**Background**

A builder of torpedo-shaped autonomous underwater vehicles needs a tail section that both propels and steers. It has one ducted propeller and four all-moving rudders in a cross. The builder bolts it to a 324 mm hull, plugs it in and tunes its own autopilot for each customer's survey work. Crews service it on deck with hand tools.

**Goals**

- Propulsion of 4.5 kW from 300 V DC: 330 N of thrust at 16 knots and 620 N at 8 knots.
- Control of pitch and yaw, and correction of the roll that the propeller causes.
- Each rudder: ±30° of travel, 300°/s, 25 N m, and 800 N of side load.
- Rudders hold their position when power fails.
- Rudders and propeller can be changed without opening the dry hull.

**Constraints**

- Seawater to 300 m, from -5 to 40 °C. Every unit passes a proof test at 37.5 bar.
- Host joint: 324 mm outside diameter and a 290 mm bore, 18 mm deep. Twelve M8 screws and one 6 mm pin sit on a 307 mm circle. The host's last bay is flooded.
- The host supplies 300 V DC, 24 V DC for steering, and 24 V DC with CAN for signals, each on its own cable.
- Overall length at most 760 mm, including whatever enters the host. The section must pass a 440 mm square launch frame.
- Mass at most 65 kg.
- Volume is 30 a year. Works cost is to stay below EUR 35,000 each, with no more than EUR 10,000 of special tooling in total.
- The maker is a small subsea machinery firm with its own machining, fabrication and assembly. It has regular suppliers of castings, forgings, mouldings, sheet metal, coatings, circuit boards and catalogue components.

# The design

**What 300 m and 16 knots ask**

At 300 m the sea presses with 3 N/mm². At 16 knots (8.23 m/s) the dynamic pressure is 0.5 × 1,025 × 8.23² = 34.7 kPa. A rudder carrying 800 N at a lift coefficient near 0.95 therefore needs about 0.024 m².

The launch frame decides the rudder's shape. A 200 mm chord would need 120 mm of height above a root at radius 121, which puts the tip at 241; the frame allows 220. I use a 283 mm chord and a tip at 199.

**Fitting five drives into a cone**

| Choice | Taken | Weighed against it | Why the other loses |
|---|---|---|---|
| Main motor | Direct drive, aft of the steering | Motor ahead, shaft through the steering | Encoder sockets come within 14 mm of the axis, which leaves under 1 mm beside a 26 mm shaft |
| Rudder drives | Four separate | Two, each turning a linked pair | A linked pair cannot correct roll |
| Rudder gear | Strain wave, 14 mm deep | Two planetary stages, about 36 mm | The output end moves from 79 to 101 mm off the axis; the hull bore's radius is 87 |
| Shaft sealing | Two face seals in tandem | Magnetic coupling | At 40 mm diameter and an assumed 60 kPa, 30 N m of pull-out torque needs 0.20 m. In place of 60 mm of seals, that makes the section about 828 mm long |

The four steering units sit on a square core that slides into the middle shell from the front. The motor enters from behind. Its aft part stands in a flooded fairing with eight slots.

**Thrust through a narrow neck**

The propeller is 146.5 mm across with 255 mm pitch. At 2,800 r/min the pitch advances 11.9 m/s, which leaves slip at 16 knots. Shaft power is 15 N m × 293 rad/s = 4.4 kW. The useful power, 330 N × 8.23 m/s = 2.7 kW, asks for 62% efficiency. Radial clearance in the duct's throat is 1.25 mm.

The rotor is 56 mm across and 82 mm long. Its shear stress is 15 / (2 × 0.000202 m³) = 37 kPa, which is high enough to need the sea as coolant. The housing's wet wall round the stator is 5 mm, and 3 × 53 / 5 gives 32 MPa of hoop stress.

Sea pressure on the 18 mm seal diameter adds 760 N to a design thrust of 650 N. Both push forward. Two 7204 angular-contact bearings pass the load to a shoulder in the aluminium nose, and a deep-groove 6904 floats at the front. At the propeller seat, with the key's depth taken off, torsion is 16 × 15,000 / (π × 12³) = 44 MPa, and 88 MPa at the motor's 30 N m peak.

Each face seal is rated for 40 bar, so either one alone bears the depth. The oil between them expands about 3% over 45 K. Filling the chamber to four fifths leaves air to absorb that.

**Keeping 800 N out of the gears**

The side force acts about 155 mm from the hull axis. With both bearings inside the hull the stock would overhang badly. So the cartridge has a nose that reaches into the blade and carries a polymer bush centred at 136, with a 6904 bearing at 100.5. The bush takes 800 × 54.3 / 35.5 = 1,220 N and the bearing 420 N.

An Oldham coupling then passes torque but no bending. Blade and stock meet at a tip plate, so one M5 screw releases a rudder.

The stock stands at 38% of the tip chord, but over the whole blade the quarter-chord point lies about 13 mm ahead and mid-chord 50 mm behind. The centre of pressure moves between them, so 800 N can ask for 40 N m.

The motor turns at 5,000 r/min, and 100:1 gives 300°/s. Its 0.35 N m becomes 35 N m before losses, so 25 N m needs 71% efficiency. The gear is rated for 28 N m. The brake holds 0.32 × 100 = 32 N m without power.

At 30° each trailing edge reaches 176 × sin 30° = 88 mm sideways. A root that followed the hull all the way aft would end 72 mm off the hull axis, and neighbours swinging toward each other would collide from 24°. The last 76 mm of the root are therefore cut level at 94. Of the 6 mm left, half the edge's thickness takes 0.3 and the drive's play, at worst 1.0° to each side, 2.7. The cut costs 3% of the blade's area, and the control board needs only one limit, 30° for every rudder. The slots of the stop pins reach 35°, but neighbours meet at 32°: they must be shortened.

**Thirty a year, without patterns**

The tooling limit rules out dies, and cast shells would still need every seat machined. Machining from stock costs material but no patterns. Steel shells would weigh nearly three times as much as aluminium ones.

| Pieces | Material | Process and what it asks |
|---|---|---|
| Front shell | 6061-T6, anodised, painted | Milled from a ring; straight bores |
| Middle and rear shells, port covers | 6061-T6, anodised, painted | Turned, then ports, slots and pockets milled |
| Bulkhead, vane ring | 6061-T6, anodised | Milled; cutter access between vanes |
| Motor housing, nose, end cap | 6061-T6, anodised | Turned; concentric seats |
| Rudders | 6061-T6, anodised, painted | Milled on both faces |
| Duct, hub cone | 6061-T6, anodised, painted | Turned |
| Core holder | 6061-T6, bare | Milled; stays dry |
| Gear and motor cases | 6061-T6, anodised | Turned, drilled |
| Shaft, stocks, cartridges, seal plate and carrier | 316 | Turned; shaft ground |
| Propeller, tip plates | 316 | Milled |
| Couplings, output hubs, rotor shafts | 42CrMo4, oiled | Turned, flats and sockets milled |

Bearings, gear sets, frameless motors, brakes, seals and connectors are bought. The stocks and the motor's front end share one bearing size.

**Wires past four motors**

Three watertight connectors face forward from the bulkhead. The power module sits on a nickel-plated copper plate against the bulkhead, whose other face is wet. Steering can draw 4 × 19 = 76 A at peak, so the feed has two contacts a pole and each unit has its own fuse. The main motor's leads run between the steering units, through rubber grommets in the core's plate and the motor's end cap. Service loops let the middle shell be drawn back 175 mm to reach the plugs.

**Closing the hull, and opening it on deck**

1. Shrink the stator into its housing. Build shaft and bearings into the nose, pick the shim, add the seals and close the motor.
2. Bolt the thruster to the middle shell and slide in the steering core. Two opposite stocks centre the core before it is screwed down.
3. Fit the electronics to the bulkhead and the bulkhead to the front shell. Plug in and join the shells, then fit the other two stocks.
4. Add fairing, vane ring, propeller, cone, duct and rudders. Test under vacuum, then pressure.

The fairing has holes over both oil plugs.

**Check against the brief**

| Target | Verdict |
|---|---|
| 4.5 kW, 300 V | Met as input power, 15 A at 300 V. At an assumed 90% efficiency the full 4.4 kW at the shaft draws 4.9 kW, about 16 A. Whether the host can feed that stays open until the builder answers |
| 330 N at 16 knots, 620 N at 8 | To be tested; both are estimates |
| Pitch, yaw and roll | Met in layout: four independent rudders. The propeller's 15 N m asks each for 15 / (4 × 0.155) = 24 N |
| ±30° | Met, also when pitch and yaw combine: neighbours that both swing 30° toward each other reach 88 mm sideways, and their roots there start at 94 |
| 300°/s and 25 N m | To be tested. Cold grease and seal drag use up the torque margin, and the hinge moment at speed is uncertain. Gear and seals together must keep 71% at -5 °C, or the motor must grow |
| 800 N side load | To be tested; the bush carries 1,220 N |
| Hold without power | Met for the 25 N m load: the brake holds 32 N m, though the rudder can still move within the play named below. Not shown for 800 N, which can ask for 40 N m: the brake must be enlarged, unless tests show that the hinge moment stays below 32 N m |
| 300 m, 37.5 bar proof | To be tested. The 30 mm bulkhead sees about 80 MPa at proof, doubled at a hole, against a yield of 276 |
| -5 to 40 °C | To be tested |
| Host joint and supplies | Supplies met, an inlet each. Joint open: sizes and holes match, but an 18 mm spigot can bottom in the 18 mm bore, so the joint ring must be shortened |
| Length 760, frame 440 | Met: 688 long over the last screw head, 398 over the tips |
| 65 kg | To be weighed; estimate 56 kg |
| Deck service | Met: the dry hull stays closed, as the rudders' M5 screws and the propeller's nut lie outside its seals |
| Cost and tooling | Not costed; quotes are needed before release. Machining from stock, four identical steering units and shared bearings serve it |

Two weak spots remain in the rudder drive. The three tongue joints have 0.04 mm of play each, about 0.8° together, and the encoder sits ahead of them. Their tolerance bands can add up to 0.06 mm, which makes 2.0°, so the flanks are gauged and must be matched in pairs. The stock's outer tongue sees about 54 MPa at 25 N m. At the drive's 50 N m peak that doubles, near the shear limit of 316 even before its tapped hole is counted. The driver boards must cap the torque, or the stock needs a stronger steel.

design.py (build123d, millimetres) builds the pieces and their assembly, and ends with product, the parts list, where each made piece names the folder of its shop programs. Its other words: bodies: what moves as one, the first standing still; joins: how the copies of a body hold; joints: a tree, each at 0 in the pose drawn; couples: gears, screws, belts and cables; cables: drawn only; order: each copy with the way it comes from, and how far; show: about six seconds of the product at work; stands: false if it is held, hung or bolted down; mounted: what a wall, door or bench holds; part_of: the larger machine; carries: the load of its use; yearly: how many are made in a year; spec: the ratings, loads, sizes and flows of such a product; drives: what moves each axis; unit: two parts of one bought reducer or screw; tolerances: datums, sizes and fits that matter, by piece. Part 1 of 3:

FILE: design.py
"""Tail power section of a 324 mm AUV: a ducted 4.5 kW thruster and four all-moving rudders, each on its own drive.

Pieces on the hull's axis are drawn at their stations z, counted aft from the end of the hull joint.
Pieces on a rudder's axis are drawn with z running outward from the hull's axis (stations named _S) and y pointing aft.
"""

import functools
import math

from build123d import *


def circle_of(count, radius, start=0.0):
    """Places evenly spaced on a circle."""
    turns = [math.radians(start + 360 * k / count) for k in range(count)]
    return [(radius * math.cos(t), radius * math.sin(t)) for t in turns]


def keyed_circle(count, radius, start=0.0):
    """A bolt circle whose first hole stands 5 degrees on, so that its pieces fit one way only."""
    return circle_of(1, radius, start + 5) + circle_of(count, radius, start)[1:]


def corners_of(dx, dy, centre=(0, 0)):
    """Places at the corners of a rectangle."""
    return [(centre[0] + i * dx, centre[1] + j * dy) for i, j in ((1, 1), (-1, 1), (-1, -1), (1, -1))]


# ---------------------------------------------------------------- fits and standard sizes
PILOT_PLAY, HULL_PLAY, PRESS, BEARING_GRIP, DOWEL_GRIP, GLUE_GAP = 0.04, 0.1, 0.03, 0.01, 0.02, 0.04
UNIT_PLAY, TONGUE_PLAY, BOND_GAP, SHRINK, REAM_CLEAR, DOWEL_PLAY = 0.06, 0.04, 0.02, 0.09, 0.6, 0.1
PLATE_PLAY, TONGUE_BAND = 0.12, 0.015  # each flank of a tongue or its socket is held to plus or minus the band
EDGE, FINE_EDGE, SEAL_LEAD = 0.5, 0.3, (2, 1.15)  # lead-ins; a seal's is 30 degrees, along and across the axis
# Edges of slots, pockets, ports and rudders that are drawn sharp are broken 0.2 to 0.3 before coating.
PITCH = {2.5: 0.45, 3: 0.5, 4: 0.7, 5: 0.8, 6: 1, 8: 1.25, 10: 1.5, 12: 1.75, 20: 2.5}
CLEARANCE = {2.5: 2.9, 3: 3.4, 4: 4.5, 5: 5.5, 6: 6.6, 8: 9}
COUNTERBORE = {2.5: 4.9, 4: 7.5, 5: 9.5, 6: 10.5, 8: 14}
CAP_HEAD = {2.5: (4.5, 2), 3: (5.5, 2.5), 4: (7, 3), 5: (8.5, 4), 6: (10, 5), 8: (13, 6)}  # ISO 4762: head, key
GLAND = {2: (1.6, 2.7), 2.5: (2, 3.3), 3.5: (2.8, 4.7)}  # O-ring cord: depth and width of its groove
RING_STRETCH = 0.02  # of an O-ring on the floor of its groove
BEARINGS = {"6801": (12, 21, 5), "6706": (30, 37, 4), "6904": (20, 37, 9), "7204": (20, 47, 14)}

# ---------------------------------------------------------------- hull; profile points are (radius, z)
HULL_D = 324
RIM_Z, FRONT_SEAM_Z, STOCK_Z, REAR_SEAM_Z, NECK_Z, NECK_END_Z = 18, 211, 295, 424, 557, 565.7
FRONT_PROFILE = ((HULL_D / 2, RIM_Z), (159.8, 78), (155.2, 133))
MIDDLE_PROFILE = ((139.5, FRONT_SEAM_Z), (118.5, STOCK_Z), (81.3, REAR_SEAM_Z))
REAR_PROFILE = (MIDDLE_PROFILE[2], (57, 492), (32, NECK_Z))
SEAM_EDGE = 0.6
JOINT_D, JOINT_BORE, JOINT_LEAD = 290, 244, 3
JOINT_SCREWS, JOINT_SEAT_Z = keyed_circle(12, 133.5), 28
# Twelve M8 and a pin of 6 in the front shell's rim; the screws go in from pockets in the host's skin
HOST_HOLES, HOST_THREAD, HOST_PIN = circle_of(12, 153.5, 15), 16, circle_of(1, 153.5, 90)
HULL_BORE, HULL_CORD = 250, 3.5
BULKHEAD_Z, BULKHEAD_WET_Z, BULKHEAD_SEAT_Z, BULKHEAD_DRY_Z, BULKHEAD_SEALS = 52, 58, 66, 88, (73, 81.5)
SHELL_SCREWS, SHELL_SEAT_Z = circle_of(10, 132.5, -90), FRONT_SEAM_Z + 4
SHELL_DOWEL, SHELL_DOWEL_L = circle_of(1, 131.5, 108), 20  # clocks the rudder cross to the host's pin
JACK_HOLES, JACK_SEAT_Z = circle_of(2, 132.5), FRONT_SEAM_Z + 9  # M6 under two rudders, to push the shells apart
SPIGOT_Z, SPIGOT_BORE, SPIGOT_SEALS = 189, 228, (195.5, 204)
CORE_D, CORE_Z, CORE_SEAT_Z, STEERING_BORE = 212, 242, 250, 174
MIDDLE_STEPS = ((160, 345, 372), (144, 372, 400))  # recesses that follow the cone: diameter, from, to
REAR_SCREWS, REAR_SEAT_Z, REAR_WALL, NECK_BORE = circle_of(8, 73.2, 22.5), REAR_SEAM_Z + 4, 4.3, 56
REAR_DOWEL, SMALL_DOWEL_L = circle_of(1, 73.2, 90), 8
SHELL_LIP, REAR_LIP = (6, 219.5, 7), (5, 434.5, 7)  # the round front end of a screw pocket: diameter, z, length from the screw's axis
SLOT_COUNT, SLOT_W, SLOT_Z = 8, 5.5, (458, 492.5)
OIL_AZIMUTHS, OIL_ACCESS_D = (180, 270), 12  # holes over the filling plug and the vent plug of the shaft seals

# ---------------------------------------------------------------- rudders
RUDDER_AZIMUTHS, RUDDER_POSE, RUDDER_TRAVEL = (0, 90, 180, 270), (-5, 0, 0, 7), 30
# The blade starts level at FOIL_ROOT_S, so that the trailing edges of neighbours that swing toward each other would meet only at
# 32 degrees each, beyond their travel. Further forward ROOT_LINE cuts the root to follow the hull.
TIP_S, TRAILING_Y, TIP_CHORD, SWEEP, FOIL_RATIO, FOIL_ROOT_S = 199, 176, 283, 12, 0.12, 94  # NACA 0012
ROOT_LINE = ((-140, 156.5), (0, 121.3), (180, 70.5))  # (y, s), about 3 clear of the hull at the stock
PLATE_L, PLATE_W, PLATE_S, PLATE_SCREWS = 47, 16, 178, [(0, -15.3), (0, 15.3)]
PLATE_SEAT_S, PLATE_MIDDLE_SEAT_S, PLATE_THREAD = 193, 191, 16
STOCK_D, TONGUE_W, TONGUE_L, SOCKET_L, SOCKET_R = 20, 10, 9, 22, 2  # a tongue at each end of the stock
STOCK_S, STOCK_NECK, STOCK_BORE_S = (83, PLATE_S + TONGUE_L), (19, PLATE_S - 1, 2), PLATE_S + 0.5  # neck: diameter, start, length of its lead-in
COUPLING_D, COUPLING_END_S, COUPLING_TONGUE_L = 32, 91.5, 5.5
STOP_Y, STOP_D, STOP_S, STOP_L, STOP_SWING, STOP_SLOT_W = -19.4, 8, 117, 24, 35, 8.4
PORT_D, PORT_SEAT_S, PORT_GAP, COVER_SCREWS, COVER_SEAT_S = 69, 101, 0.5, circle_of(6, 28.5), 105
PORT_END_S, COVER_DOWEL = 80, circle_of(1, 29.5, 90)
# cartridge
CARTRIDGE_D, CARTRIDGE_S, CARTRIDGE_SEAL_S = 46, 86, 91
CARTRIDGE_FLANGE, CARTRIDGE_NECK, CARTRIDGE_BOSS, CARTRIDGE_NOSE = (50.5, 103.5), (42, 110.5), (28, 126), (26, 146)  # diameter, outer end
STOCK_BEARING_S, STOCK_COLLAR, STOCK_CLIP, JOURNAL_CLIP = 96, (24, 108), (39, 1.5), (19, 1.2)
BUSH_D, BUSH_PLAY, LAND_D = 22, 0.04, 20.3
STOCK_SEALS, STOCK_SEAL_GROOVE = (115, 121.5), (24.2, 3.3)

# ---------------------------------------------------------------- steering unit
GEAR_RATIO, UNIT_D, UNIT_BODY_D = 100, 74, 56
SPLINE_D, SPLINE_S, CUP_D, CUP_S, CUP_BOSS_T, CUP_BORE = 70, (58, 64), 50, 72, 2.5, 16  # flat strain-wave set, size 20
SPLINE_HOLES, CUP_HOLES, UNIT_DOWEL = circle_of(12, 31), circle_of(8, 12), circle_of(1, 32.5, 45)
UNIT_SCREWS, MOUNT_SCREWS = SPLINE_HOLES[::3], SPLINE_HOLES[1::3] + SPLINE_HOLES[2::3]  # four close the unit, eight hold it to the core
CUP_SCREWS = [(x, y) for x, y in CUP_HOLES if abs(y) > TONGUE_W / 2]  # six; the tongue's socket lies over the other two holes
HUB_S, HUB_FLANGE_D, HUB_BEARING_S = (67, 79), 32.5, 73.5  # 1 clear of the rotor shaft's end
GEAR_FLANGE_S, GEAR_BODY, GEAR_NOSE_D, GEAR_LIP_D, SKIRT = 68.5, (55, 75.5), 42, 35, 2.5
CASE_S, CASE_FLOOR_S, CASE_FLANGE_S, SHIELD_S, SHIELD_WEB_S = 34, 37.5, 52, 55.5, (54.7, 57.3)
SERVO_STATOR_D, SERVO_STACK_S, SERVO_TURNS, SERVO_ROTOR = 50, (42, 50), (47, 31, 4), (29, 14, 41.5, 50.5)
SERVO_BEARINGS, SERVO_BOSS_D, SERVO_LIP_D = (35.5, 51.5), 26, 18
SERVO_END_D, SERVO_FLAT, SERVO_SHAFT_S, SERVO_BORE, SERVO_CLIP = 11, 5.0, (26.5, 66), 7.5, (10.5, 1)
BRAKE_D, BRAKE_S, BRAKE_SEAT_S, BRAKE_SCREWS = 39, 22.5, 25.3, circle_of(3, 16.5, 90)
PHASE_HOLES, HALL_HOLE, LEAD_HOLE_D = [circle_of(1, 21.6, a)[0] for a in (-49, -60, -71)], circle_of(1, 21.6, -120), 3
ENCODER_POSTS, ENCODER_POST_L, ENCODER_SIZE, ENCODER_SOCKET = circle_of(2, 22.3, 90), 15, (28, 54), (7, -11)
PIN_D, PIN_HEAD, MAGNET_S, MAGNET_SIZE = 5, (7, 25.5), 21.2, (5, 2)
# steering core
HOLDER_W, HOLDER_END_Z, HOLDER_BORE, HOLDER_CORNER = 2 * CASE_FLANGE_S, 333, 92, 8
HOLDER_SCREWS, HOLDER_DOWELS = corners_of(43, 43), [(47, 32), (-47, -32)]
DOWEL_SLOT = (5, 4 + UNIT_PLAY)  # length, width; takes the second dowel in the core plate, and points at the first
CORE_SCREWS, CORE_DOWEL, CORE_WINDOW, CORE_CABLE_HOLES, CABLE_HOLE_D = circle_of(4, 97, 45), circle_of(1, 97, 35), 58, circle_of(2, 38, -45), 11
GROMMET_BORE, GROMMET_L, GROMMET_FLANGE = 8, 8, (14, 1.5)

# ---------------------------------------------------------------- thruster
MOTOR_D, MOTOR_Z, MOTOR_END_Z, MOTOR_FRONT_D = 106, 360, 484, 110
COLLAR_D, COLLAR_Z, COLLAR_SEALS, MOTOR_FLANGE_D, MOTOR_FLANGE_Z, MOTOR_SCREWS = 112, 404, (410, 417), 133, 432, keyed_circle(8, 61.5)
MOTOR_ANODES, MOTOR_ANODE_SIZE, ANODE_STUD = circle_of(8, 59.5, 22.5), (12, 20), 7
STATOR_D, STACK_Z, END_TURNS, ROTOR_D, AIR_GAP = 96, (376, 458), (91, 60, 12), 56, 0.8
MOTOR_WALL_Z, NOSE_SPIGOT_D, NOSE_Z, NOSE_SEAL_Z, NOSE_END = 471, 70, 474, 479, (73, 524)
NOSE_SCREWS, NOSE_SEAT_Z, NOSE_FLANGE_D, NOSE_ROOT_D, THRUST_Z, THRUST_LIP_D = keyed_circle(6, 44), 489, 100, 79, 488, 40
THRUST_SHIM = (37, 46.9, 0.5)  # DIN 988, 37 x 47: bore, outside, thickness
CAP_Z, CAP_SCREWS, CAP_BOSS, CAP_SPIGOT_L, CAP_WEB_Z, FRONT_BEARING_Z = 353, keyed_circle(6, 51.5, 30), (46, 375), 3, (358.5, 360.5), 362
FRONT_CLIP_Z = FRONT_BEARING_Z + BEARINGS["6904"][2] + 0.6
RESOLVER_D, RESOLVER_Z, RESOLVER_FLANGE, RESOLVER_SCREWS, RESOLVER_ROTOR = 37, (346, 358), (56, 2), circle_of(3, 24, 45), (24, 12, 5.2)
CARRIER_D, CARRIER_END_Z, CARRIER_FLANGE, CARRIER_SCREWS, CARRIER_MOUTH_D = 55, 569, (71, 531), keyed_circle(6, 31.5, 30), 35
SEAL_PLATE_Z, SEAL_PLATE_BOSS, SEAL_PLATE_BORE, SEAL_PLATE_RINGS = 526.5, (42, 535.5), 38, (520, 531.5)
FACE_SEATS, FACE_SEAT, BELLOWS, SEAL_CLIP, SEAL_WEB_D = (SEAL_PLATE_Z, 559), (33, 7), (32, 19.5), (17, 1.2), 21  # seat and bellows: diameter, fitted length
SEAL_FACES = [z + FACE_SEAT[1] for z in FACE_SEATS]
OIL_ROOM, OIL_PLUG = (38, 555.5), (543, 25.5)  # diameter, end; z, radius of the seat
SHAFT_Z, ROTOR_SEAT_D, SHAFT_COLLAR, SHAFT_BODY_D, SEAL_TRACK_D, PROP_SEAT_D = (346.5, 642), 25, (32, 468), 26, 18, 15
LOCKNUT_THREAD, LOCKNUT_SIZE, PROP_THREAD = (20, 1, 523.5), (32, 6), (12, 1.75)
ROTOR_KEY, PROP_KEY = (8, 7, 63, 417, 4), (5, 5, 25, 607, 3)  # DIN 6885 A: width, height, length, middle, depth in the shaft

# ---------------------------------------------------------------- duct and propeller
DUCT_Z = (566, 658.5)
DUCT_FLANK, DUCT_WIDEST = ((76.5, DUCT_Z[1]), (80.2, 625), (87.5, 593)), (90.6, 569.4)
DUCT_CONE, DUCT_THROAT = ((83.9, 568.5), (75.4, 600)), (74.5, 606.7)  # inside
VANE_COUNT, VANE_START, DUCT_SCREWS = 7, -78.5, ((90.3, 572.5), (90, 578))
VANE_HUB_D, VANE_HUB_Z, VANE_BORE, VANE_SEAT_Z = 62, (DUCT_Z[0], 595), 36, 585
VANE_SCREWS = circle_of(VANE_COUNT, 22.5, VANE_START + 180 / VANE_COUNT)
VANE_CHORD, VANE_T, VANE_SWIRL, VANE_ROWS = 21, 6.2, 4, ((26, 580.7), (87, 578.3))  # rows: radius, z of mid-chord
PROP_D, PROP_PITCH, PROP_BLADES, PROP_HUB_D, PROP_HUB_Z, ROOT_FILLET = 146.5, 255, 3, 60, (596, 630), 3.3
PROP_ROWS = ((24, 15, 6.6), (37, 16.5, 5.2), (50, 18.5, 4), (63, 20, 3), (76, 20.5, 2.2))  # radius, half angle, thickness
PROP_BOSS, PROP_SPIGOT, PROP_RECESS = (34, 590), (44, 636), (30, 624)
CONE_PROFILE, CONE_END_R, CONE_ROOM_Z = ((PROP_HUB_D / 2, PROP_HUB_Z[1]), (24.2, 658), (17, 675.5)), 2.5, 645
CONE_DOWEL = circle_of(1, 26)
CONE_CAP, CONE_POST, CONE_SCREWS = (20, 3), (10, 6), circle_of(4, 7.5, 20)

# ---------------------------------------------------------------- electrics
BOARD_T, BOARD_CORNER = 1.6, 3
HEAT_PLATE, HEAT_PLATE_AT, HEAT_PLATE_CORNER = (132, 172, 10), (-20, 0), 10
HEAT_PLATE_SCREWS, PILLAR_L = [(-66, 34), (26, 34), (-55, -23), (15, -23)], 50
MODULE_SIZE, MODULE_AT, MODULE_SCREWS = (87, 50, 22), (-20, -54), [(-59, -54), (19, -54)]
LINK_SIZE, LINK_AT, LINK_HOLES, LINK_WAIST = (125, 100), (-20, 34), corners_of(56.5, 44), (18, 20, 44)
CAPACITOR_SIZE, CAPACITOR_PINS, CAPACITORS = (30, 45), 10, [(x, y) for y in (-16.5, 16.5) for x in (-32, 0, 32)]
CONTROL_SIZE, CONTROL_AT, CONTROL_HOLES = (125, 62), (-20, -54), corners_of(56.5, 25)
FUSE_SIZE, FUSE_AT, FUSE_HOLES, FUSE_POST_L = (58, 100), (81, 0), corners_of(24, 45), 10
DRIVER_SIZE, DRIVER_S, DRIVER_HOLES, DRIVER_POST_L = (68, 64), 71, corners_of(29, 22, (0, 5)), 6
GAP_PAD, GAP_PAD_AT = (30, 9, DRIVER_POST_L + 0.5), (15, -2)  # under the bridge's transistors
SIGNAL_SOCKET = (1.25, 3.25, 4.25, 7.3)  # JST GH with its plug: pitch, ends, depth, height
MEGA_PITCH, FEED_PITCH, PHASE_PITCH = 5.7, 10, 3.5
FEED_PINS, PHASE_PINS = [(k - 1.5) * FEED_PITCH for k in range(4)], [(k - 1) * PHASE_PITCH for k in range(3)]
# Each job has a plug of its own. With the plug: width, depth, height; then the holes for pins and pegs.
HEADERS = {
    "Bus socket": ((18.1, 14, 22), ((1.8, [(i * MEGA_PITCH, j * MEGA_PITCH / 2) for i in (-1, 0, 1) for j in (-1, 1)]), (3, [(-10.9, -3.2), (10.9, -3.2)]))),  # 300 V, Mega-Fit
    "Feed socket": ((44, 11.5, 44), ((2.8, [(x, y) for x in FEED_PINS for y in (-2.2, 2.2)]), (3, [(-20.7, 1.85), (20.7, 1.85)]))),  # 24 V feed, Mini-Fit Sr
    "Power socket": ((12.4, 14, 22), ((1.8, corners_of(MEGA_PITCH / 2, MEGA_PITCH / 2)), (3, [(-8, -3.2), (8, -3.2)]))),  # 24 V and CAN, Mega-Fit
    "Phase socket": ((13.3, 5.2, 17), ((1.9, [(x, 0) for x in PHASE_PINS]),)),  # steering motor, MR30
}
# sockets: kind, x, y, and the angle of those that are turned
LINK_SOCKETS = {"J1": ("Bus socket", -54, 20, -90), "J2": ("Bus socket", -54, -20, -90), "J3": ("Socket 3-way", 52, -27)}
CONTROL_SOCKETS = {"J1": ("Socket 6-way", -20, -25), "J2": ("Socket 12-way", 8, -25), "J3": ("Socket 8-way", -10, 25),
                   "J4": ("Socket 4-way", 40, -25), "J5": ("Socket 2-way", -42, 25), "J6": ("Socket 2-way", 12, 25), "J7": ("Socket 3-way", 40, 25)}
BRANCH_PITCH = 20.5  # the latches face outward
FUSE_SOCKETS = {"J1": ("Feed socket", -20, 0, -90), **{f"J{k + 2}": ("Power socket", 15, (k - 1.5) * BRANCH_PITCH, 90) for k in range(4)}, "J6": ("Socket 4-way", 0, -44)}
DRIVER_SOCKETS = {"J1": ("Power socket", 14, 23), "J2": ("Phase socket", 13, -11.5), "J3": ("Socket 6-way", -23, -27.5),
                  "J4": ("Socket 2-way", -13, -27.5), "J5": ("Socket 4-way", -17, 27.5)}
POWER_INLET, STEERING_INLET, SIGNAL_INLET, VACUUM_PORT = (-20, 102), (62, 80), (-20, -103), (-100, -50)
INLET_THREADS = {POWER_INLET: 20, STEERING_INLET: 24, SIGNAL_INLET: 12, VACUUM_PORT: 12}
INLET_PITCH = 1.5
MOTOR_SOCKET, MOTOR_SOCKET_AT, MOTOR_SOCKET_FOOT, MOTOR_SOCKET_EARS = (16, 32, 56), (62, -78), (50, 4), circle_of(2, 21, 90)
BULKHEAD_EARTH, MOTOR_EARTH, LUG_T, LUG_BARREL = (90, -64), (-38, 0), 0.8, ((0, -7), 9)  # barrel: place, height
ANODES, ANODE_SIZE, LEAK_PROBE = [(-25, 0), (45, 0)], (50, 15), (-104, 0)
# Service loops let the middle shell be drawn back 175 to reach the plugs: the z of each loop, and the places that it goes round.
SUPPLY_LOOPS = {"J2": (182, (-40, 30), (-5, -65)), "J4": (182, (5, 55), (65, 95)), "J5": (160, (60, -35), (-5, -10)), "J3": (188, (35, 25), (-90, 80))}
PHASE_LOOP, EARTH_LOOP = (197, (85, 30), (25, 55)), (202, (-30, -60), (-50, 25))
RESOLVER_LOOP, THERMISTOR_LOOP = (176, (80, -35), (30, 15)), (171, (70, -30), (-10, 50))
FEED_CONTACTS, FEED_LEVELS = [(-5, -5), (5, -5), (-5, 5), (5, 5)], (159, 164, 169, 174)  # the four cores from the steering inlet


# ================================================================ features
CENTRE = [(0, 0)]


def disc(d, z0, z1, at=CENTRE, mode=Mode.ADD):
    with Locations(*[(x, y, (z0 + z1) / 2) for x, y in at]):
        Cylinder(d / 2, abs(z1 - z0), mode=mode)


def bore(d, z0, z1, at=CENTRE):
    disc(d, z0, z1, at, Mode.SUBTRACT)


def slab(width, depth, z0, z1, at=CENTRE, mode=Mode.ADD):
    with Locations(*[(x, y, (z0 + z1) / 2) for x, y in at]):
        Box(width, depth, abs(z1 - z0), mode=mode)


def turned(*points, mode=Mode.ADD):
    """Revolves a half section of (radius, z) points about z."""
    with BuildSketch(Plane.XZ) as section:
        with BuildLine():
            Polyline(*points, close=True)
        make_face()
    revolve(section.sketch, Axis.Z, mode=mode)


def groove(d0, d1, z0, z1):
    turned((d0 / 2, z0), (d1 / 2, z0), (d1 / 2, z1), (d0 / 2, z1), mode=Mode.SUBTRACT)


def seal_grooves(d, cord, middles):
    """Grooves for O-rings on a spigot that enters a bore of d."""
    depth, width = GLAND[cord]
    for z in middles:
        groove(d - 2 * depth, d + 1, z - width / 2, z + width / 2)


def seal_lead(d, z, way):
    """The 30 degree mouth of a bore that takes a seal; way is +1 if the bore runs up from z."""
    turned((0, z), (d / 2 + SEAL_LEAD[1], z), (d / 2, z + way * SEAL_LEAD[0]), (0, z + way * SEAL_LEAD[0]), mode=Mode.SUBTRACT)


def tap_drill(m, pitch=None):
    return {2.5: 2.05, 8: 6.8}.get(m, m - (pitch or PITCH[m]))


def tapped(m, face, depth, at=CENTRE):
    """Blind threads from the face at that z; depth is negative downward. The drill goes two pitches further."""
    bore(m, face, face + depth, at)
    bore(tap_drill(m), face + depth, face + depth + math.copysign(2 * PITCH[m], depth), at)


def ream_drill(d):
    return math.floor((d - 0.18) * 4) / 4 if d > 13 else round(d - 0.2, 1)


def reamed(d, face, depth, at=CENTRE):
    """Blind fitted holes; the drill goes further than the reamer."""
    bore(d, face, face + depth, at)
    bore(ream_drill(d), face + depth, face + depth + math.copysign(REAM_CLEAR, depth), at)


def counterbored(m, z0, seat, z1, at):
    """Holes for cap screws that come from z1 and bear at seat."""
    bore(CLEARANCE[m], z0, seat, at)
    bore(COUNTERBORE[m], seat, z1, at)


def break_rims(part, size, *rims):
    """Chamfers the circular edges about z that are given as (diameter, z)."""
    circles = [e for e in part.edges().filter_by(GeomType.CIRCLE) if math.hypot(e.arc_center.X, e.arc_center.Y) < 1e-4]
    chamfer([e for e in circles if any(abs(2 * e.radius - d) < 0.15 and abs(e.arc_center.Z - z) < 1e-3 for d, z in rims)], size)


def break_mouths(d, face, at):
    """Countersinks holes that run up from the face at that z."""
    with Locations(*[(x, y, face + FINE_EDGE / 2) for x, y in at]):
        Cone(d / 2 + FINE_EDGE, d / 2, FINE_EDGE, mode=Mode.SUBTRACT)


def rounded_block(width, depth, radius, z0, z1, mode=Mode.ADD, centre=(0, 0)):
    with BuildSketch(Plane.XY.offset(z0)) as outline:
        with Locations(centre):
            RectangleRounded(width, depth, radius)
    extrude(outline.sketch, z1 - z0, mode=mode)


def stadium(length, width, plane, depth, mode=Mode.ADD):
    """A round-ended shape along the plane's y."""
    with BuildSketch(plane) as outline:
        SlotOverall(length, width, rotation=90)
    extrude(outline.sketch, depth, mode=mode)


def hexagon(flats, z0, z1, mode=Mode.ADD):
    with BuildSketch(Plane.XY.offset(z0)) as outline:
        RegularPolygon(flats / 2, 6, major_radius=False)
    extrude(outline.sketch, z1 - z0, mode=mode)


def flat_bore(d, flat, z0, z1):
    """A bore with one flat, that far from the axis."""
    with BuildSketch(Plane.XY.offset(z0)) as outline:
        Circle(d / 2)
        with Locations((flat + d / 2, 0)):
            Rectangle(d, d, mode=Mode.SUBTRACT)
    extrude(outline.sketch, z1 - z0, mode=Mode.SUBTRACT)


def station(azimuth):
    """The frame of the rudder at that azimuth, counted from -y toward +x."""
    return Pos(0, 0, STOCK_Z) * Rot(0, 0, azimuth) * Rot(90, 0, 0)


def radius_at(profile, z):
    """The radius at z of the arc through three profile points."""
    arc = Edge.make_three_point_arc(*profile)
    centre = arc.arc_center
    return centre.X + math.copysign(math.sqrt(arc.radius**2 - (z - centre.Y) ** 2), profile[1][0] - centre.X)


# ================================================================ hull
def make_joint_ring():
    """The red spigot that centres the tail in the host hull; its screws also clamp the bulkhead, up to which the host's last bay floods."""
    d = JOINT_D - HULL_PLAY
    with BuildPart() as ring:
        disc(d, 0, BULKHEAD_Z)
        bore(JOINT_BORE, 0, BULKHEAD_Z)
        break_rims(ring, JOINT_LEAD, (d, 0))
        break_rims(ring, EDGE, (d, BULKHEAD_Z), (JOINT_BORE, 0), (JOINT_BORE, BULKHEAD_Z))
        counterbored(8, BULKHEAD_Z, JOINT_SEAT_Z, 0, JOINT_SCREWS)
    return ring.part


def make_bulkhead():
    """Closes the dry hull. The inverter is screwed to its back; its flange leads the heat into the front shell and the sea."""
    flange, spigot = JOINT_D - HULL_PLAY, HULL_BORE - HULL_PLAY
    with BuildPart() as wall:
        disc(flange, BULKHEAD_Z, BULKHEAD_SEAT_Z)
        disc(spigot, BULKHEAD_SEAT_Z, BULKHEAD_DRY_Z)
        bore(JOINT_BORE, BULKHEAD_Z, BULKHEAD_WET_Z)
        break_rims(wall, EDGE, (flange, BULKHEAD_Z), (flange, BULKHEAD_SEAT_Z), (spigot, BULKHEAD_DRY_Z), (JOINT_BORE, BULKHEAD_Z))
        seal_grooves(HULL_BORE, HULL_CORD, BULKHEAD_SEALS)
        bore(CLEARANCE[8], BULKHEAD_Z, BULKHEAD_SEAT_Z, JOINT_SCREWS)
        for place, m in INLET_THREADS.items():
            bore(m, BULKHEAD_WET_Z, BULKHEAD_DRY_Z, [place])
        tapped(6, BULKHEAD_WET_Z, 12, ANODES)
        tapped(5, BULKHEAD_DRY_Z, -11, HEAT_PLATE_SCREWS)
        tapped(4, BULKHEAD_DRY_Z, -10, [*shifted(MOTOR_SOCKET_EARS, MOTOR_SOCKET_AT), BULKHEAD_EARTH])
        tapped(3, BULKHEAD_DRY_Z, -10, [*shifted(FUSE_HOLES, FUSE_AT), LEAK_PROBE])
    return wall.part


def shifted(places, by):
    return [(x + by[0], y + by[1]) for x, y in places]


def front_flank():
    belly = Edge.make_three_point_arc(*FRONT_PROFILE)
    return [belly, Edge.make_tangent_arc(belly @ 1, belly % 1, MIDDLE_PROFILE[0])]


def lip_places(screws, relief):
    """Where the thin lip of each screw pocket is drilled back; z points outward."""
    return [Rot(0, 0, math.degrees(math.atan2(y, x))) * Pos(math.hypot(x, y) + relief[2], 0, relief[1]) * Rot(0, 90, 0) for x, y in screws]


def make_front_shell():
    with BuildPart() as shell:
        with BuildSketch(Plane.XZ):
            with BuildLine():
                add(front_flank())
                Polyline(MIDDLE_PROFILE[0], (0, FRONT_SEAM_Z), (0, RIM_Z), FRONT_PROFILE[0])
            make_face()
        revolve(axis=Axis.Z)
        bore(JOINT_D, RIM_Z, BULKHEAD_SEAT_Z)
        bore(HULL_BORE, BULKHEAD_SEAT_Z, FRONT_SEAM_Z)
        seal_lead(HULL_BORE, BULKHEAD_SEAT_Z, 1)
        seal_lead(HULL_BORE, FRONT_SEAM_Z, -1)
        break_rims(shell, SEAM_EDGE, (HULL_D, RIM_Z), (JOINT_D, RIM_Z), (2 * MIDDLE_PROFILE[0][0], FRONT_SEAM_Z))
        tapped(8, BULKHEAD_SEAT_Z, 20, JOINT_SCREWS)
        tapped(8, RIM_Z, HOST_THREAD, HOST_HOLES)
        reamed(6, RIM_Z, 9, HOST_PIN)
        break_mouths(8, RIM_Z, HOST_HOLES)
        break_mouths(6, RIM_Z, HOST_PIN)
        tapped(6, FRONT_SEAM_Z, -14, SHELL_SCREWS)
        reamed(5 - DOWEL_GRIP, FRONT_SEAM_Z, -SHELL_DOWEL_L / 2, SHELL_DOWEL)
    return shell.part


def make_middle_shell():
    """Carries the steering core, the four rudder ports and the thruster."""
    spigot = HULL_BORE - HULL_PLAY
    with BuildPart() as shell:
        with BuildSketch(Plane.XZ):
            with BuildLine():
                ThreePointArc(*MIDDLE_PROFILE)
                Polyline(MIDDLE_PROFILE[2], (0, REAR_SEAM_Z), (0, FRONT_SEAM_Z), MIDDLE_PROFILE[0])
            make_face()
        revolve(axis=Axis.Z)
        disc(spigot, SPIGOT_Z, FRONT_SEAM_Z)
        turned((0, SPIGOT_Z), (SPIGOT_BORE / 2, SPIGOT_Z), (SPIGOT_BORE / 2, CORE_Z - 8), (CORE_D / 2, CORE_Z), (0, CORE_Z), mode=Mode.SUBTRACT)
        bore(CORE_D, CORE_Z, CORE_SEAT_Z)
        bore(STEERING_BORE, CORE_SEAT_Z, MIDDLE_STEPS[0][1])
        for step in MIDDLE_STEPS:
            bore(*step)
        bore(COLLAR_D, MIDDLE_STEPS[-1][2], REAR_SEAM_Z)
        seal_lead(COLLAR_D, REAR_SEAM_Z, -1)
        break_rims(shell, SEAM_EDGE, (2 * MIDDLE_PROFILE[0][0], FRONT_SEAM_Z), (2 * MIDDLE_PROFILE[2][0], REAR_SEAM_Z), (spigot, SPIGOT_Z), (SPIGOT_BORE, SPIGOT_Z))
        seal_grooves(HULL_BORE, HULL_CORD, SPIGOT_SEALS)
        counterbored(6, FRONT_SEAM_Z, SHELL_SEAT_Z, STOCK_Z - 30, SHELL_SCREWS)
        with Locations(*lip_places(SHELL_SCREWS, SHELL_LIP)):
            bore(SHELL_LIP[0], -SHELL_LIP[2], 0)
        bore(6, FRONT_SEAM_Z, JACK_SEAT_Z, JACK_HOLES)
        bore(COUNTERBORE[6], JACK_SEAT_Z, STOCK_Z - 30, JACK_HOLES)
        bore(5 + DOWEL_PLAY, FRONT_SEAM_Z, FRONT_SEAM_Z + SHELL_DOWEL_L / 2 + 1, SHELL_DOWEL)
        reamed(3 - DOWEL_GRIP, REAR_SEAM_Z, -SMALL_DOWEL_L / 2, REAR_DOWEL)
        tapped(6, CORE_SEAT_Z, 14, CORE_SCREWS)
        reamed(5, CORE_SEAT_Z, 8, CORE_DOWEL)
        tapped(5, REAR_SEAM_Z, -14, MOTOR_SCREWS + REAR_SCREWS)
        with Locations(*[station(a) for a in RUDDER_AZIMUTHS]):
            bore(PORT_D, PORT_SEAT_S, MIDDLE_PROFILE[0][0])
            bore(CARTRIDGE_D, PORT_END_S, PORT_SEAT_S)
            with Locations((0, 0, PORT_SEAT_S - SEAL_LEAD[0] / 2)):
                Cone(CARTRIDGE_D / 2, CARTRIDGE_D / 2 + SEAL_LEAD[1], SEAL_LEAD[0], mode=Mode.SUBTRACT)
            tapped(4, PORT_SEAT_S, -9.2, COVER_SCREWS)
            reamed(3 - DOWEL_GRIP, PORT_SEAT_S, -SMALL_DOWEL_L / 2, COVER_DOWEL)
    return shell.part


OIL_PORTS = [station(a) * Pos(0, OIL_PLUG[0] - STOCK_Z) for a in OIL_AZIMUTHS]


def make_rear_shell():
    """A fairing that floods through its slots, so that the sea cools the motor."""
    neck = REAR_PROFILE[2][0]
    lining = [(radius_at(REAR_PROFILE, z) - REAR_WALL, z) for z in (460, 505, NECK_Z - 2)]
    with BuildPart() as shell:
        with BuildSketch(Plane.XZ):
            with BuildLine():
                ThreePointArc(*REAR_PROFILE)
                Polyline(REAR_PROFILE[2], (neck, NECK_END_Z), (NECK_BORE / 2, NECK_END_Z), (NECK_BORE / 2, NECK_Z), lining[2])
                ThreePointArc(*lining[::-1])
                Polyline(lining[0], (MOTOR_FLANGE_D / 2, 450), (MOTOR_FLANGE_D / 2, REAR_SEAM_Z), REAR_PROFILE[0])
            make_face()
        revolve(axis=Axis.Z)
        break_rims(shell, SEAM_EDGE, (2 * REAR_PROFILE[0][0], REAR_SEAM_Z), (MOTOR_FLANGE_D, REAR_SEAM_Z))
        break_rims(shell, FINE_EDGE, (2 * neck, NECK_END_Z))
        counterbored(5, REAR_SEAM_Z, REAR_SEAT_Z, SLOT_Z[0] + 7, REAR_SCREWS)
        with Locations(*lip_places(REAR_SCREWS, REAR_LIP)):
            bore(REAR_LIP[0], -REAR_LIP[2], 0)
        bore(3 + DOWEL_PLAY, REAR_SEAM_Z, REAR_SEAM_Z + SMALL_DOWEL_L / 2 + 0.5, REAR_DOWEL)
        with Locations(*OIL_PORTS):
            bore(OIL_ACCESS_D, OIL_PLUG[1], REAR_PROFILE[1][0])
        for k in range(SLOT_COUNT):
            side = Plane.XZ.rotated((0, 0, 360 * k / SLOT_COUNT))
            stadium(SLOT_Z[1] - SLOT_Z[0], SLOT_W, Plane(side.z_dir * neck + Vector(0, 0, sum(SLOT_Z) / 2), side.x_dir, side.z_dir), 45, Mode.SUBTRACT)
    return shell.part


# ================================================================ rudder
def foil(s):
    """The upper flank of the rudder's section at s, from its nose to its trailing edge."""
    chord = TIP_CHORD + (TIP_S - s) * math.tan(math.radians(SWEEP))
    steps = [k / 16 for k in range(17)]
    half = lambda u: 5 * FOIL_RATIO * chord * (0.2969 * u - 0.126 * u**2 - 0.3516 * u**4 + 0.2843 * u**6 - 0.1015 * u**8)
    points = [Vector(half(u), TRAILING_Y - chord * (1 - u * u), s) for u in steps]
    ends = [Vector(5 * FOIL_RATIO * chord * 0.2969, 0, 0), (points[-1] - points[-2]) * 16.5]
    return Edge.make_spline(points, ends, parameters=steps, scale=False)


def make_rudder():
    with BuildPart() as blade:
        sections = []
        for s in (FOIL_ROOT_S, TIP_S):
            flank = foil(s)
            other = flank.mirror(Plane.YZ)
            sections.append(Face(Wire([flank, Edge.make_line(flank @ 1, other @ 1), other])))
        loft(sections, ruled=True)
        with BuildSketch(Plane.YZ):
            with BuildLine():
                ThreePointArc(*ROOT_LINE)
                Polyline(ROOT_LINE[2], (ROOT_LINE[2][0], 0), (ROOT_LINE[0][0], 0), ROOT_LINE[0])
            make_face()
        extrude(amount=TIP_CHORD * FOIL_RATIO, both=True, mode=Mode.SUBTRACT)
        stadium(PLATE_L, PLATE_W, Plane.XY.offset(PLATE_S), TIP_S - PLATE_S, Mode.SUBTRACT)
        reamed(STOCK_D, PORT_SEAT_S, STOCK_BORE_S - PORT_SEAT_S)
        bore(CARTRIDGE_BOSS[0] + 1, PORT_SEAT_S, CARTRIDGE_BOSS[1] + 1)
        bore(CARTRIDGE_NOSE[0] + 1, PORT_SEAT_S, CARTRIDGE_NOSE[1] + 1)
        break_rims(blade, EDGE, (STOCK_D, CARTRIDGE_NOSE[1] + 1))
        tapped(5, PLATE_S, -PLATE_THREAD, PLATE_SCREWS)
        reamed(STOP_D - DOWEL_GRIP, STOP_S, STOP_L, [(0, STOP_Y)])
    return blade.part


def tongue_socket(z0, z1, across=False):
    rounded_block(*((SOCKET_L, TONGUE_W) if across else (TONGUE_W, SOCKET_L)), SOCKET_R, z0, z1, Mode.SUBTRACT)


def tongue_flats(z0, z1, across=False):
    slab(STOCK_D, STOCK_D, z0, z1, circle_of(2, (TONGUE_W - TONGUE_PLAY + STOCK_D) / 2, 90 * across), Mode.SUBTRACT)


def make_tip_plate():
    """Takes the stock's tongue and drives the blade by its fitted pocket."""
    with BuildPart() as plate:
        stadium(PLATE_L - PLATE_PLAY, PLATE_W - PLATE_PLAY, Plane.XY.offset(PLATE_S), TIP_S - PLATE_S)
        tongue_socket(PLATE_S, PLATE_S + TONGUE_L + 0.5)
        chamfer(plate.edges().group_by(Axis.Z)[0], FINE_EDGE)
        counterbored(5, PLATE_S, PLATE_SEAT_S, TIP_S, PLATE_SCREWS)
        counterbored(5, PLATE_S, PLATE_MIDDLE_SEAT_S, TIP_S, CENTRE)
    return plate.part


def make_stock():
    """Its outer end is necked, so that the tongue's edges pass the seals without touching them."""
    (inner, outer), (neck, neck_s, lead_in), shank = STOCK_S, STOCK_NECK, STOCK_D - PILOT_PLAY
    shoulder = STOCK_BEARING_S + BEARINGS["6904"][2]
    with BuildPart() as stock:
        turned((0, inner), (shank / 2, inner), (shank / 2, neck_s - lead_in), (neck / 2, neck_s), (neck / 2, outer), (0, outer))
        disc(STOCK_D + BEARING_GRIP, STOCK_BEARING_S, shoulder)
        disc(STOCK_COLLAR[0], shoulder, STOCK_COLLAR[1])
        break_rims(stock, EDGE, (shank, inner), (neck, outer))
        groove(JOURNAL_CLIP[0], STOCK_COLLAR[0], STOCK_BEARING_S - JOURNAL_CLIP[1] - 0.1, STOCK_BEARING_S)  # DIN 471, 20
        for start in (inner, PLATE_S):
            tongue_flats(start, start + TONGUE_L)
        tapped(5, outer, -14.5)
    return stock.part


def make_coupling():
    """An Oldham disc: its tongue slides in the output hub, and the stock's in it at right angles, which takes up 0.3 of offset."""
    start = HUB_S[1] - COUPLING_TONGUE_L
    with BuildPart() as coupling:
        disc(STOCK_D, start, HUB_S[1])
        disc(COUPLING_D, HUB_S[1], COUPLING_END_S)
        break_rims(coupling, EDGE, (STOCK_D, start), (COUPLING_D, HUB_S[1]), (COUPLING_D, COUPLING_END_S))
        tongue_flats(start, HUB_S[1], across=True)
        tongue_socket(STOCK_S[0] - 0.5, COUPLING_END_S)
        chamfer(coupling.faces().sort_by(Axis.Z)[-1].inner_wires()[0].edges(), EDGE)
    return coupling.part


def make_cartridge():
    """Holds the stock's ball bearing and two seals. Its nose reaches into the blade and carries a bush close under the blade's centre of pressure."""
    _, seat, width = BEARINGS["6904"]
    body, shoulder, room = CARTRIDGE_D - PILOT_PLAY, STOCK_BEARING_S + width, STOCK_COLLAR[1] + 0.5
    with BuildPart() as cartridge:
        disc(body, CARTRIDGE_S, PORT_SEAT_S)
        disc(CARTRIDGE_FLANGE[0], PORT_SEAT_S, CARTRIDGE_FLANGE[1])
        disc(CARTRIDGE_NECK[0] - PILOT_PLAY, CARTRIDGE_FLANGE[1], CARTRIDGE_NECK[1])
        disc(CARTRIDGE_BOSS[0], CARTRIDGE_NECK[1], CARTRIDGE_BOSS[1])
        disc(CARTRIDGE_NOSE[0], CARTRIDGE_BOSS[1], CARTRIDGE_NOSE[1])
        bore(seat, CARTRIDGE_S, shoulder)
        bore(seat - 6, shoulder, shoulder + 0.5)
        bore(STOCK_COLLAR[0] + 1, shoulder, room)
        bore(LAND_D, room, CARTRIDGE_BOSS[1])
        bore(BUSH_D, CARTRIDGE_BOSS[1], CARTRIDGE_NOSE[1])
        break_rims(cartridge, EDGE, (body, CARTRIDGE_S), (seat, CARTRIDGE_S), CARTRIDGE_NECK, CARTRIDGE_BOSS, CARTRIDGE_NOSE, (LAND_D, room), (BUSH_D, CARTRIDGE_NOSE[1]))
        seal_grooves(CARTRIDGE_D, 2.5, [CARTRIDGE_SEAL_S])
        bore(STOCK_CLIP[0], STOCK_BEARING_S - STOCK_CLIP[1] - 0.1, STOCK_BEARING_S)  # DIN 472, 37
        for s in STOCK_SEALS:
            bore(STOCK_SEAL_GROOVE[0], s - STOCK_SEAL_GROOVE[1] / 2, s + STOCK_SEAL_GROOVE[1] / 2)
    return cartridge.part


def make_port_cover():
    """Flush with the cone; clamps the cartridge, and its arc slot stops the rudder."""
    d = PORT_D - PORT_GAP
    flank = [(z - STOCK_Z, -r) for r, z in MIDDLE_PROFILE]
    with BuildPart() as cover:
        with BuildSketch(Plane.YZ):
            with BuildLine():
                ThreePointArc(*flank)
                Polyline(flank[2], (flank[2][0], 0), (flank[0][0], 0), flank[0])
            make_face()
        revolve(axis=Axis.Y)
        disc(d, PORT_SEAT_S, MIDDLE_PROFILE[0][0], mode=Mode.INTERSECT)
        bore(CARTRIDGE_FLANGE[0] + 0.4, PORT_SEAT_S, CARTRIDGE_FLANGE[1])
        bore(CARTRIDGE_NECK[0], PORT_SEAT_S, CARTRIDGE_NECK[1] + 0.2)
        bore(CARTRIDGE_BOSS[0] + 0.2, PORT_SEAT_S, MIDDLE_PROFILE[0][0])
        bore(3 + DOWEL_PLAY, PORT_SEAT_S, PORT_SEAT_S + SMALL_DOWEL_L / 2 + 0.5, COVER_DOWEL)
        break_rims(cover, EDGE, (d, PORT_SEAT_S), (CARTRIDGE_NECK[0], CARTRIDGE_FLANGE[1]))
        counterbored(4, PORT_SEAT_S, COVER_SEAT_S, MIDDLE_PROFILE[0][0], COVER_SCREWS)
        with BuildSketch(Plane.XY.offset(STOP_S - 0.5)):
            SlotArc(Edge.make_circle(-STOP_Y, start_angle=270 - STOP_SWING, end_angle=270 + STOP_SWING), STOP_SLOT_W)
        extrude(amount=STOP_L, mode=Mode.SUBTRACT)
    return cover.part


# ================================================================ steering unit
def make_gear_case():
    _, seat, width = BEARINGS["6706"]
    skirt = SPLINE_S[1] - SKIRT
    with BuildPart() as case:
        disc(UNIT_D, skirt, GEAR_FLANGE_S)
        disc(GEAR_BODY[0], GEAR_FLANGE_S, GEAR_BODY[1])
        disc(GEAR_NOSE_D, GEAR_BODY[1], HUB_S[1])
        bore(SPLINE_D + PILOT_PLAY, skirt, SPLINE_S[1])
        bore(CUP_D + 1.6, SPLINE_S[1], CUP_S + 0.8)
        bore(seat + BOND_GAP, CUP_S, HUB_BEARING_S + width)
        bore(GEAR_LIP_D, CUP_S, HUB_S[1])
        break_rims(case, FINE_EDGE, (UNIT_D, skirt), (UNIT_D, GEAR_FLANGE_S), GEAR_BODY, (GEAR_NOSE_D, HUB_S[1]), (SPLINE_D, skirt), (seat, CUP_S + 0.8))
        bore(CLEARANCE[3], SPLINE_S[1], GEAR_FLANGE_S, SPLINE_HOLES)
    return case.part


def make_output_hub():
    """Screwed to the flexspline; the coupling's tongue plugs into it from outside."""
    journal = BEARINGS["6706"][0] - BOND_GAP
    with BuildPart() as hub:
        disc(CUP_BORE - PILOT_PLAY, HUB_S[0], CUP_S)
        disc(HUB_FLANGE_D, CUP_S, HUB_BEARING_S)
        disc(journal, HUB_BEARING_S, HUB_S[1])
        bore(PIN_D, *HUB_S)
        break_rims(hub, FINE_EDGE, (CUP_BORE, HUB_S[0]), (journal, HUB_S[1]), (PIN_D, HUB_S[0]))
        tongue_socket(HUB_S[1] - COUPLING_TONGUE_L - 0.5, HUB_S[1], across=True)
        chamfer(hub.faces().sort_by(Axis.Z)[-1].inner_wires()[0].edges(), FINE_EDGE)
        bore(4, CUP_S, HUB_S[1], CUP_SCREWS)
    return hub.part


def make_encoder_pin():
    """Carries the output's angle through the hollow rotor shaft to the encoder."""
    end = CUP_S - 0.5
    with BuildPart() as pin:
        disc(PIN_HEAD[0], MAGNET_S, PIN_HEAD[1])
        disc(PIN_D + 1.5, PIN_HEAD[1], HUB_S[0])
        disc(PIN_D + PRESS, HUB_S[0], end)
        bore(MAGNET_SIZE[0] + 0.05, MAGNET_S, MAGNET_S + MAGNET_SIZE[1])
        break_rims(pin, FINE_EDGE, (PIN_D, end))
    return pin.part


def make_motor_case():
    _, seat, width = BEARINGS["6801"]
    body, lip = UNIT_BODY_D - UNIT_PLAY, SPLINE_S[0] + SKIRT
    with BuildPart() as case:
        disc(body, CASE_S, CASE_FLANGE_S)
        disc(UNIT_D, CASE_FLANGE_S, lip)
        bore(SPLINE_D + PILOT_PLAY, SPLINE_S[0], lip)
        bore(UNIT_BODY_D, SHIELD_S, SPLINE_S[0])
        bore(SERVO_STATOR_D + GLUE_GAP, SERVO_STACK_S[0], SHIELD_S)
        bore(SERVO_TURNS[0] + 1, CASE_FLOOR_S, SERVO_STACK_S[0])
        disc(SERVO_BOSS_D, CASE_FLOOR_S, SERVO_BEARINGS[0] + width)
        bore(seat, SERVO_BEARINGS[0] - 0.2, SHIELD_S)
        bore(SERVO_LIP_D, CASE_S, SHIELD_S)
        break_rims(case, FINE_EDGE, (body, CASE_S), (UNIT_D, CASE_FLANGE_S), (UNIT_D, lip), (SPLINE_D, lip), (SERVO_STATOR_D, SHIELD_S), (seat, SERVO_BEARINGS[0] + width))
        bore(3, CASE_FLANGE_S, SPLINE_S[0], UNIT_SCREWS + UNIT_DOWEL)
        bore(CLEARANCE[3], CASE_FLANGE_S, SPLINE_S[0], MOUNT_SCREWS)
        bore(2.5, CASE_S, CASE_FLOOR_S, BRAKE_SCREWS + ENCODER_POSTS)
        bore(LEAD_HOLE_D, CASE_S, CASE_FLOOR_S, PHASE_HOLES + HALL_HOLE)
    return case.part


def make_bearing_shield():
    """Parts motor from gear; the circular spline clamps its rim."""
    _, seat, width = BEARINGS["6801"]
    rim = UNIT_BODY_D - PILOT_PLAY
    with BuildPart() as shield:
        disc(rim, SHIELD_S, SPLINE_S[0])
        disc(SERVO_STATOR_D - 1, SHIELD_WEB_S[0], SHIELD_S)
        disc(SERVO_BOSS_D, SERVO_BEARINGS[1], SHIELD_WEB_S[0])
        bore(CUP_D + 1.6, SHIELD_WEB_S[1], SPLINE_S[0])
        bore(seat, SERVO_BEARINGS[1], SERVO_BEARINGS[1] + width)
        bore(SERVO_LIP_D, SERVO_BEARINGS[1], SPLINE_S[0])
        break_rims(shield, FINE_EDGE, (rim, SHIELD_S), (seat, SERVO_BEARINGS[1]))
    return shield.part


def make_rotor_shaft():
    journal, _, width = BEARINGS["6801"]
    end = SERVO_END_D - 0.02
    with BuildPart() as shaft:
        disc(end, *SERVO_SHAFT_S)
        disc(journal + BEARING_GRIP, SERVO_BEARINGS[0] - 0.5, SPLINE_S[0])
        disc(SERVO_ROTOR[1] - GLUE_GAP, SERVO_BEARINGS[0] + width, SERVO_ROTOR[3])
        disc(SERVO_ROTOR[1] + 0.8, SERVO_ROTOR[3], SERVO_BEARINGS[1])
        bore(SERVO_BORE, *SERVO_SHAFT_S)
        break_rims(shaft, FINE_EDGE, *[(end, s) for s in SERVO_SHAFT_S], (journal, SERVO_BEARINGS[0] - 0.5), (SERVO_ROTOR[1], SERVO_BEARINGS[0] + width))
        groove(SERVO_CLIP[0], journal, SPLINE_S[1], SPLINE_S[1] + SERVO_CLIP[1] + 0.1)  # DIN 471, 11
        for z0, z1 in ((SERVO_SHAFT_S[0], CASE_S), (SPLINE_S[0], SERVO_SHAFT_S[1])):  # flats for brake disc and wave generator
            slab(4, journal, z0, z1, [(SERVO_FLAT - 0.02 + 2, 0)], Mode.SUBTRACT)
    return shaft.part

def make_core_holder():
    """A square tube with a steering unit on each face."""
    with BuildPart() as holder:
        rounded_block(HOLDER_W, HOLDER_W, HOLDER_CORNER, CORE_SEAT_Z, HOLDER_END_Z)
        bore(HOLDER_BORE, CORE_SEAT_Z, HOLDER_END_Z)
        tapped(6, CORE_SEAT_Z, 14, HOLDER_SCREWS)
        reamed(4 - DOWEL_GRIP, CORE_SEAT_Z, 6, HOLDER_DOWELS)
        with Locations(*[station(a) for a in RUDDER_AZIMUTHS]):
            bore(UNIT_BODY_D, CASE_S, CASE_FLANGE_S)
            with Locations((0, 0, CASE_FLANGE_S - EDGE / 2)):
                Cone(UNIT_BODY_D / 2, UNIT_BODY_D / 2 + EDGE, EDGE, mode=Mode.SUBTRACT)
            bore(3, CASE_S, CASE_FLANGE_S, MOUNT_SCREWS)
            reamed(3 - DOWEL_GRIP, CASE_FLANGE_S, -4, UNIT_DOWEL)
    return holder.part


def driver_posts():
    return [(Rot(0, 0, a) * Pos(x, -y - DRIVER_S)).position for a in RUDDER_AZIMUTHS for x, y in DRIVER_HOLES]


DRIVER_POSTS = [(p.X, p.Y) for p in driver_posts()]


def make_core_plate():
    d = CORE_D - HULL_PLAY
    with BuildPart() as plate:
        disc(d, CORE_Z, CORE_SEAT_Z)
        bore(CORE_WINDOW, CORE_Z, CORE_SEAT_Z)
        break_rims(plate, EDGE, *[(rim, z) for rim in (d, CORE_WINDOW) for z in (CORE_Z, CORE_SEAT_Z)])
        bore(CLEARANCE[6], CORE_Z, CORE_SEAT_Z, CORE_SCREWS + HOLDER_SCREWS)
        bore(4, CORE_Z, CORE_SEAT_Z, HOLDER_DOWELS[:1])
        with BuildSketch(Plane.XY.offset(CORE_Z)):
            with Locations(HOLDER_DOWELS[1]):
                SlotOverall(*DOWEL_SLOT, rotation=math.degrees(math.atan2(*HOLDER_DOWELS[1][::-1])))
        extrude(amount=CORE_SEAT_Z - CORE_Z, mode=Mode.SUBTRACT)
        bore(5 - DOWEL_GRIP, CORE_Z, CORE_SEAT_Z, CORE_DOWEL)
        bore(CABLE_HOLE_D, CORE_Z, CORE_SEAT_Z, CORE_CABLE_HOLES)
        bore(3, CORE_Z, CORE_SEAT_Z, DRIVER_POSTS)
    return plate.part


# ================================================================ thruster
def make_motor_housing():
    collar = COLLAR_D - HULL_PLAY
    flange = MOTOR_FLANGE_D - HULL_PLAY
    with BuildPart() as housing:
        disc(MOTOR_FRONT_D, MOTOR_Z, COLLAR_Z)
        disc(collar, COLLAR_Z, REAR_SEAM_Z)
        disc(flange, REAR_SEAM_Z, MOTOR_FLANGE_Z)
        disc(MOTOR_D, MOTOR_FLANGE_Z, MOTOR_END_Z)
        bore(STATOR_D, MOTOR_Z, STACK_Z[0] - 1)
        bore(STATOR_D - SHRINK, MOTOR_Z, STACK_Z[1])  # warmed to 120 C to take the stator
        bore(END_TURNS[0] + 2, STACK_Z[1], MOTOR_WALL_Z)
        bore(NOSE_SPIGOT_D, MOTOR_WALL_Z, MOTOR_END_Z)
        seal_lead(NOSE_SPIGOT_D, MOTOR_END_Z, -1)
        break_rims(housing, EDGE, (MOTOR_FRONT_D, MOTOR_Z), (STATOR_D, MOTOR_Z), (collar, COLLAR_Z), (flange, REAR_SEAM_Z), (flange, MOTOR_FLANGE_Z), (MOTOR_D, MOTOR_END_Z))
        seal_grooves(COLLAR_D, 2.5, COLLAR_SEALS)
        bore(CLEARANCE[5], REAR_SEAM_Z, MOTOR_FLANGE_Z, MOTOR_SCREWS)
        bore(5, REAR_SEAM_Z, MOTOR_FLANGE_Z, MOTOR_ANODES)
        tapped(4, MOTOR_Z, 10.5, CAP_SCREWS)
        tapped(4, MOTOR_END_Z, -8.2, NOSE_SCREWS)
    return housing.part


def make_end_cap():
    """Holds the floating bearing and the resolver, and lets the leads out."""
    seat, spigot = BEARINGS["6904"][1], STATOR_D - PILOT_PLAY
    with BuildPart() as cap:
        disc(MOTOR_FRONT_D, CAP_Z, MOTOR_Z)
        disc(spigot, MOTOR_Z, MOTOR_Z + CAP_SPIGOT_L)
        disc(CAP_BOSS[0], MOTOR_Z, CAP_BOSS[1])
        bore(seat, CAP_WEB_Z[1], CAP_BOSS[1])
        bore(seat - 8, *CAP_WEB_Z)
        bore(STOCK_CLIP[0], FRONT_CLIP_Z, FRONT_CLIP_Z + STOCK_CLIP[1] + 0.1)  # DIN 472, 37
        bore(RESOLVER_D + PILOT_PLAY, CAP_Z, CAP_WEB_Z[0])
        break_rims(cap, EDGE, (MOTOR_FRONT_D, CAP_Z), (spigot, MOTOR_Z + CAP_SPIGOT_L), CAP_BOSS, (seat, CAP_BOSS[1]), (RESOLVER_D, CAP_Z))
        bore(CLEARANCE[4], CAP_Z, MOTOR_Z, CAP_SCREWS)
        bore(CABLE_HOLE_D, CAP_Z, MOTOR_Z + CAP_SPIGOT_L, CORE_CABLE_HOLES)
        bore(4, CAP_Z, MOTOR_Z + CAP_SPIGOT_L, [MOTOR_EARTH])
        tapped(3, CAP_Z, 6.8, RESOLVER_SCREWS)
    return cap.part


def make_bearing_nose():
    """Its shoulder takes the thrust."""
    seat, spigot = BEARINGS["7204"][1], NOSE_SPIGOT_D - PILOT_PLAY
    with BuildPart() as nose:
        disc(spigot, NOSE_Z, MOTOR_END_Z)
        disc(NOSE_FLANGE_D, MOTOR_END_Z, NOSE_SEAT_Z)
        turned((0, NOSE_SEAT_Z), (NOSE_ROOT_D / 2, NOSE_SEAT_Z), (NOSE_END[0] / 2, NOSE_END[1]), (0, NOSE_END[1]))
        bore(THRUST_LIP_D, NOSE_Z, THRUST_Z)
        bore(seat, THRUST_Z, NOSE_END[1])
        seal_lead(seat, NOSE_END[1], -1)
        break_rims(nose, EDGE, (spigot, NOSE_Z), (NOSE_FLANGE_D, NOSE_SEAT_Z))
        seal_grooves(NOSE_SPIGOT_D, 2.5, [NOSE_SEAL_Z])
        bore(CLEARANCE[4], MOTOR_END_Z, NOSE_SEAT_Z, NOSE_SCREWS)
        tapped(4, NOSE_END[1], -10.5, CARRIER_SCREWS)
    return nose.part


THRUST_END_Z = THRUST_Z + 2 * BEARINGS["7204"][2]
SHIM_END_Z = THRUST_END_Z + THRUST_SHIM[2]


def make_seal_plate():
    """Seats on the nose, holds the thrust bearings through a shim that is picked at assembly, and holds the inner face seal's seat."""
    seat, (boss, end) = BEARINGS["7204"][1], SEAL_PLATE_BOSS
    with BuildPart() as plate:
        disc(seat - PILOT_PLAY, SHIM_END_Z, NOSE_END[1])
        disc(CARRIER_FLANGE[0], NOSE_END[1], SEAL_PLATE_Z)
        disc(boss - PILOT_PLAY, SEAL_PLATE_Z, end)
        bore(SEAL_PLATE_BORE, SHIM_END_Z, NOSE_END[1])
        bore(SEAL_WEB_D, NOSE_END[1], FACE_SEATS[0])
        bore(FACE_SEAT[0], FACE_SEATS[0], end)
        seal_lead(FACE_SEAT[0], end, -1)
        break_rims(plate, EDGE, (seat, SHIM_END_Z), SEAL_PLATE_BOSS)
        for d, z in zip((seat, boss), SEAL_PLATE_RINGS):
            seal_grooves(d, 2, [z])
        bore(CLEARANCE[4], NOSE_END[1], SEAL_PLATE_Z, CARRIER_SCREWS)
    return plate.part
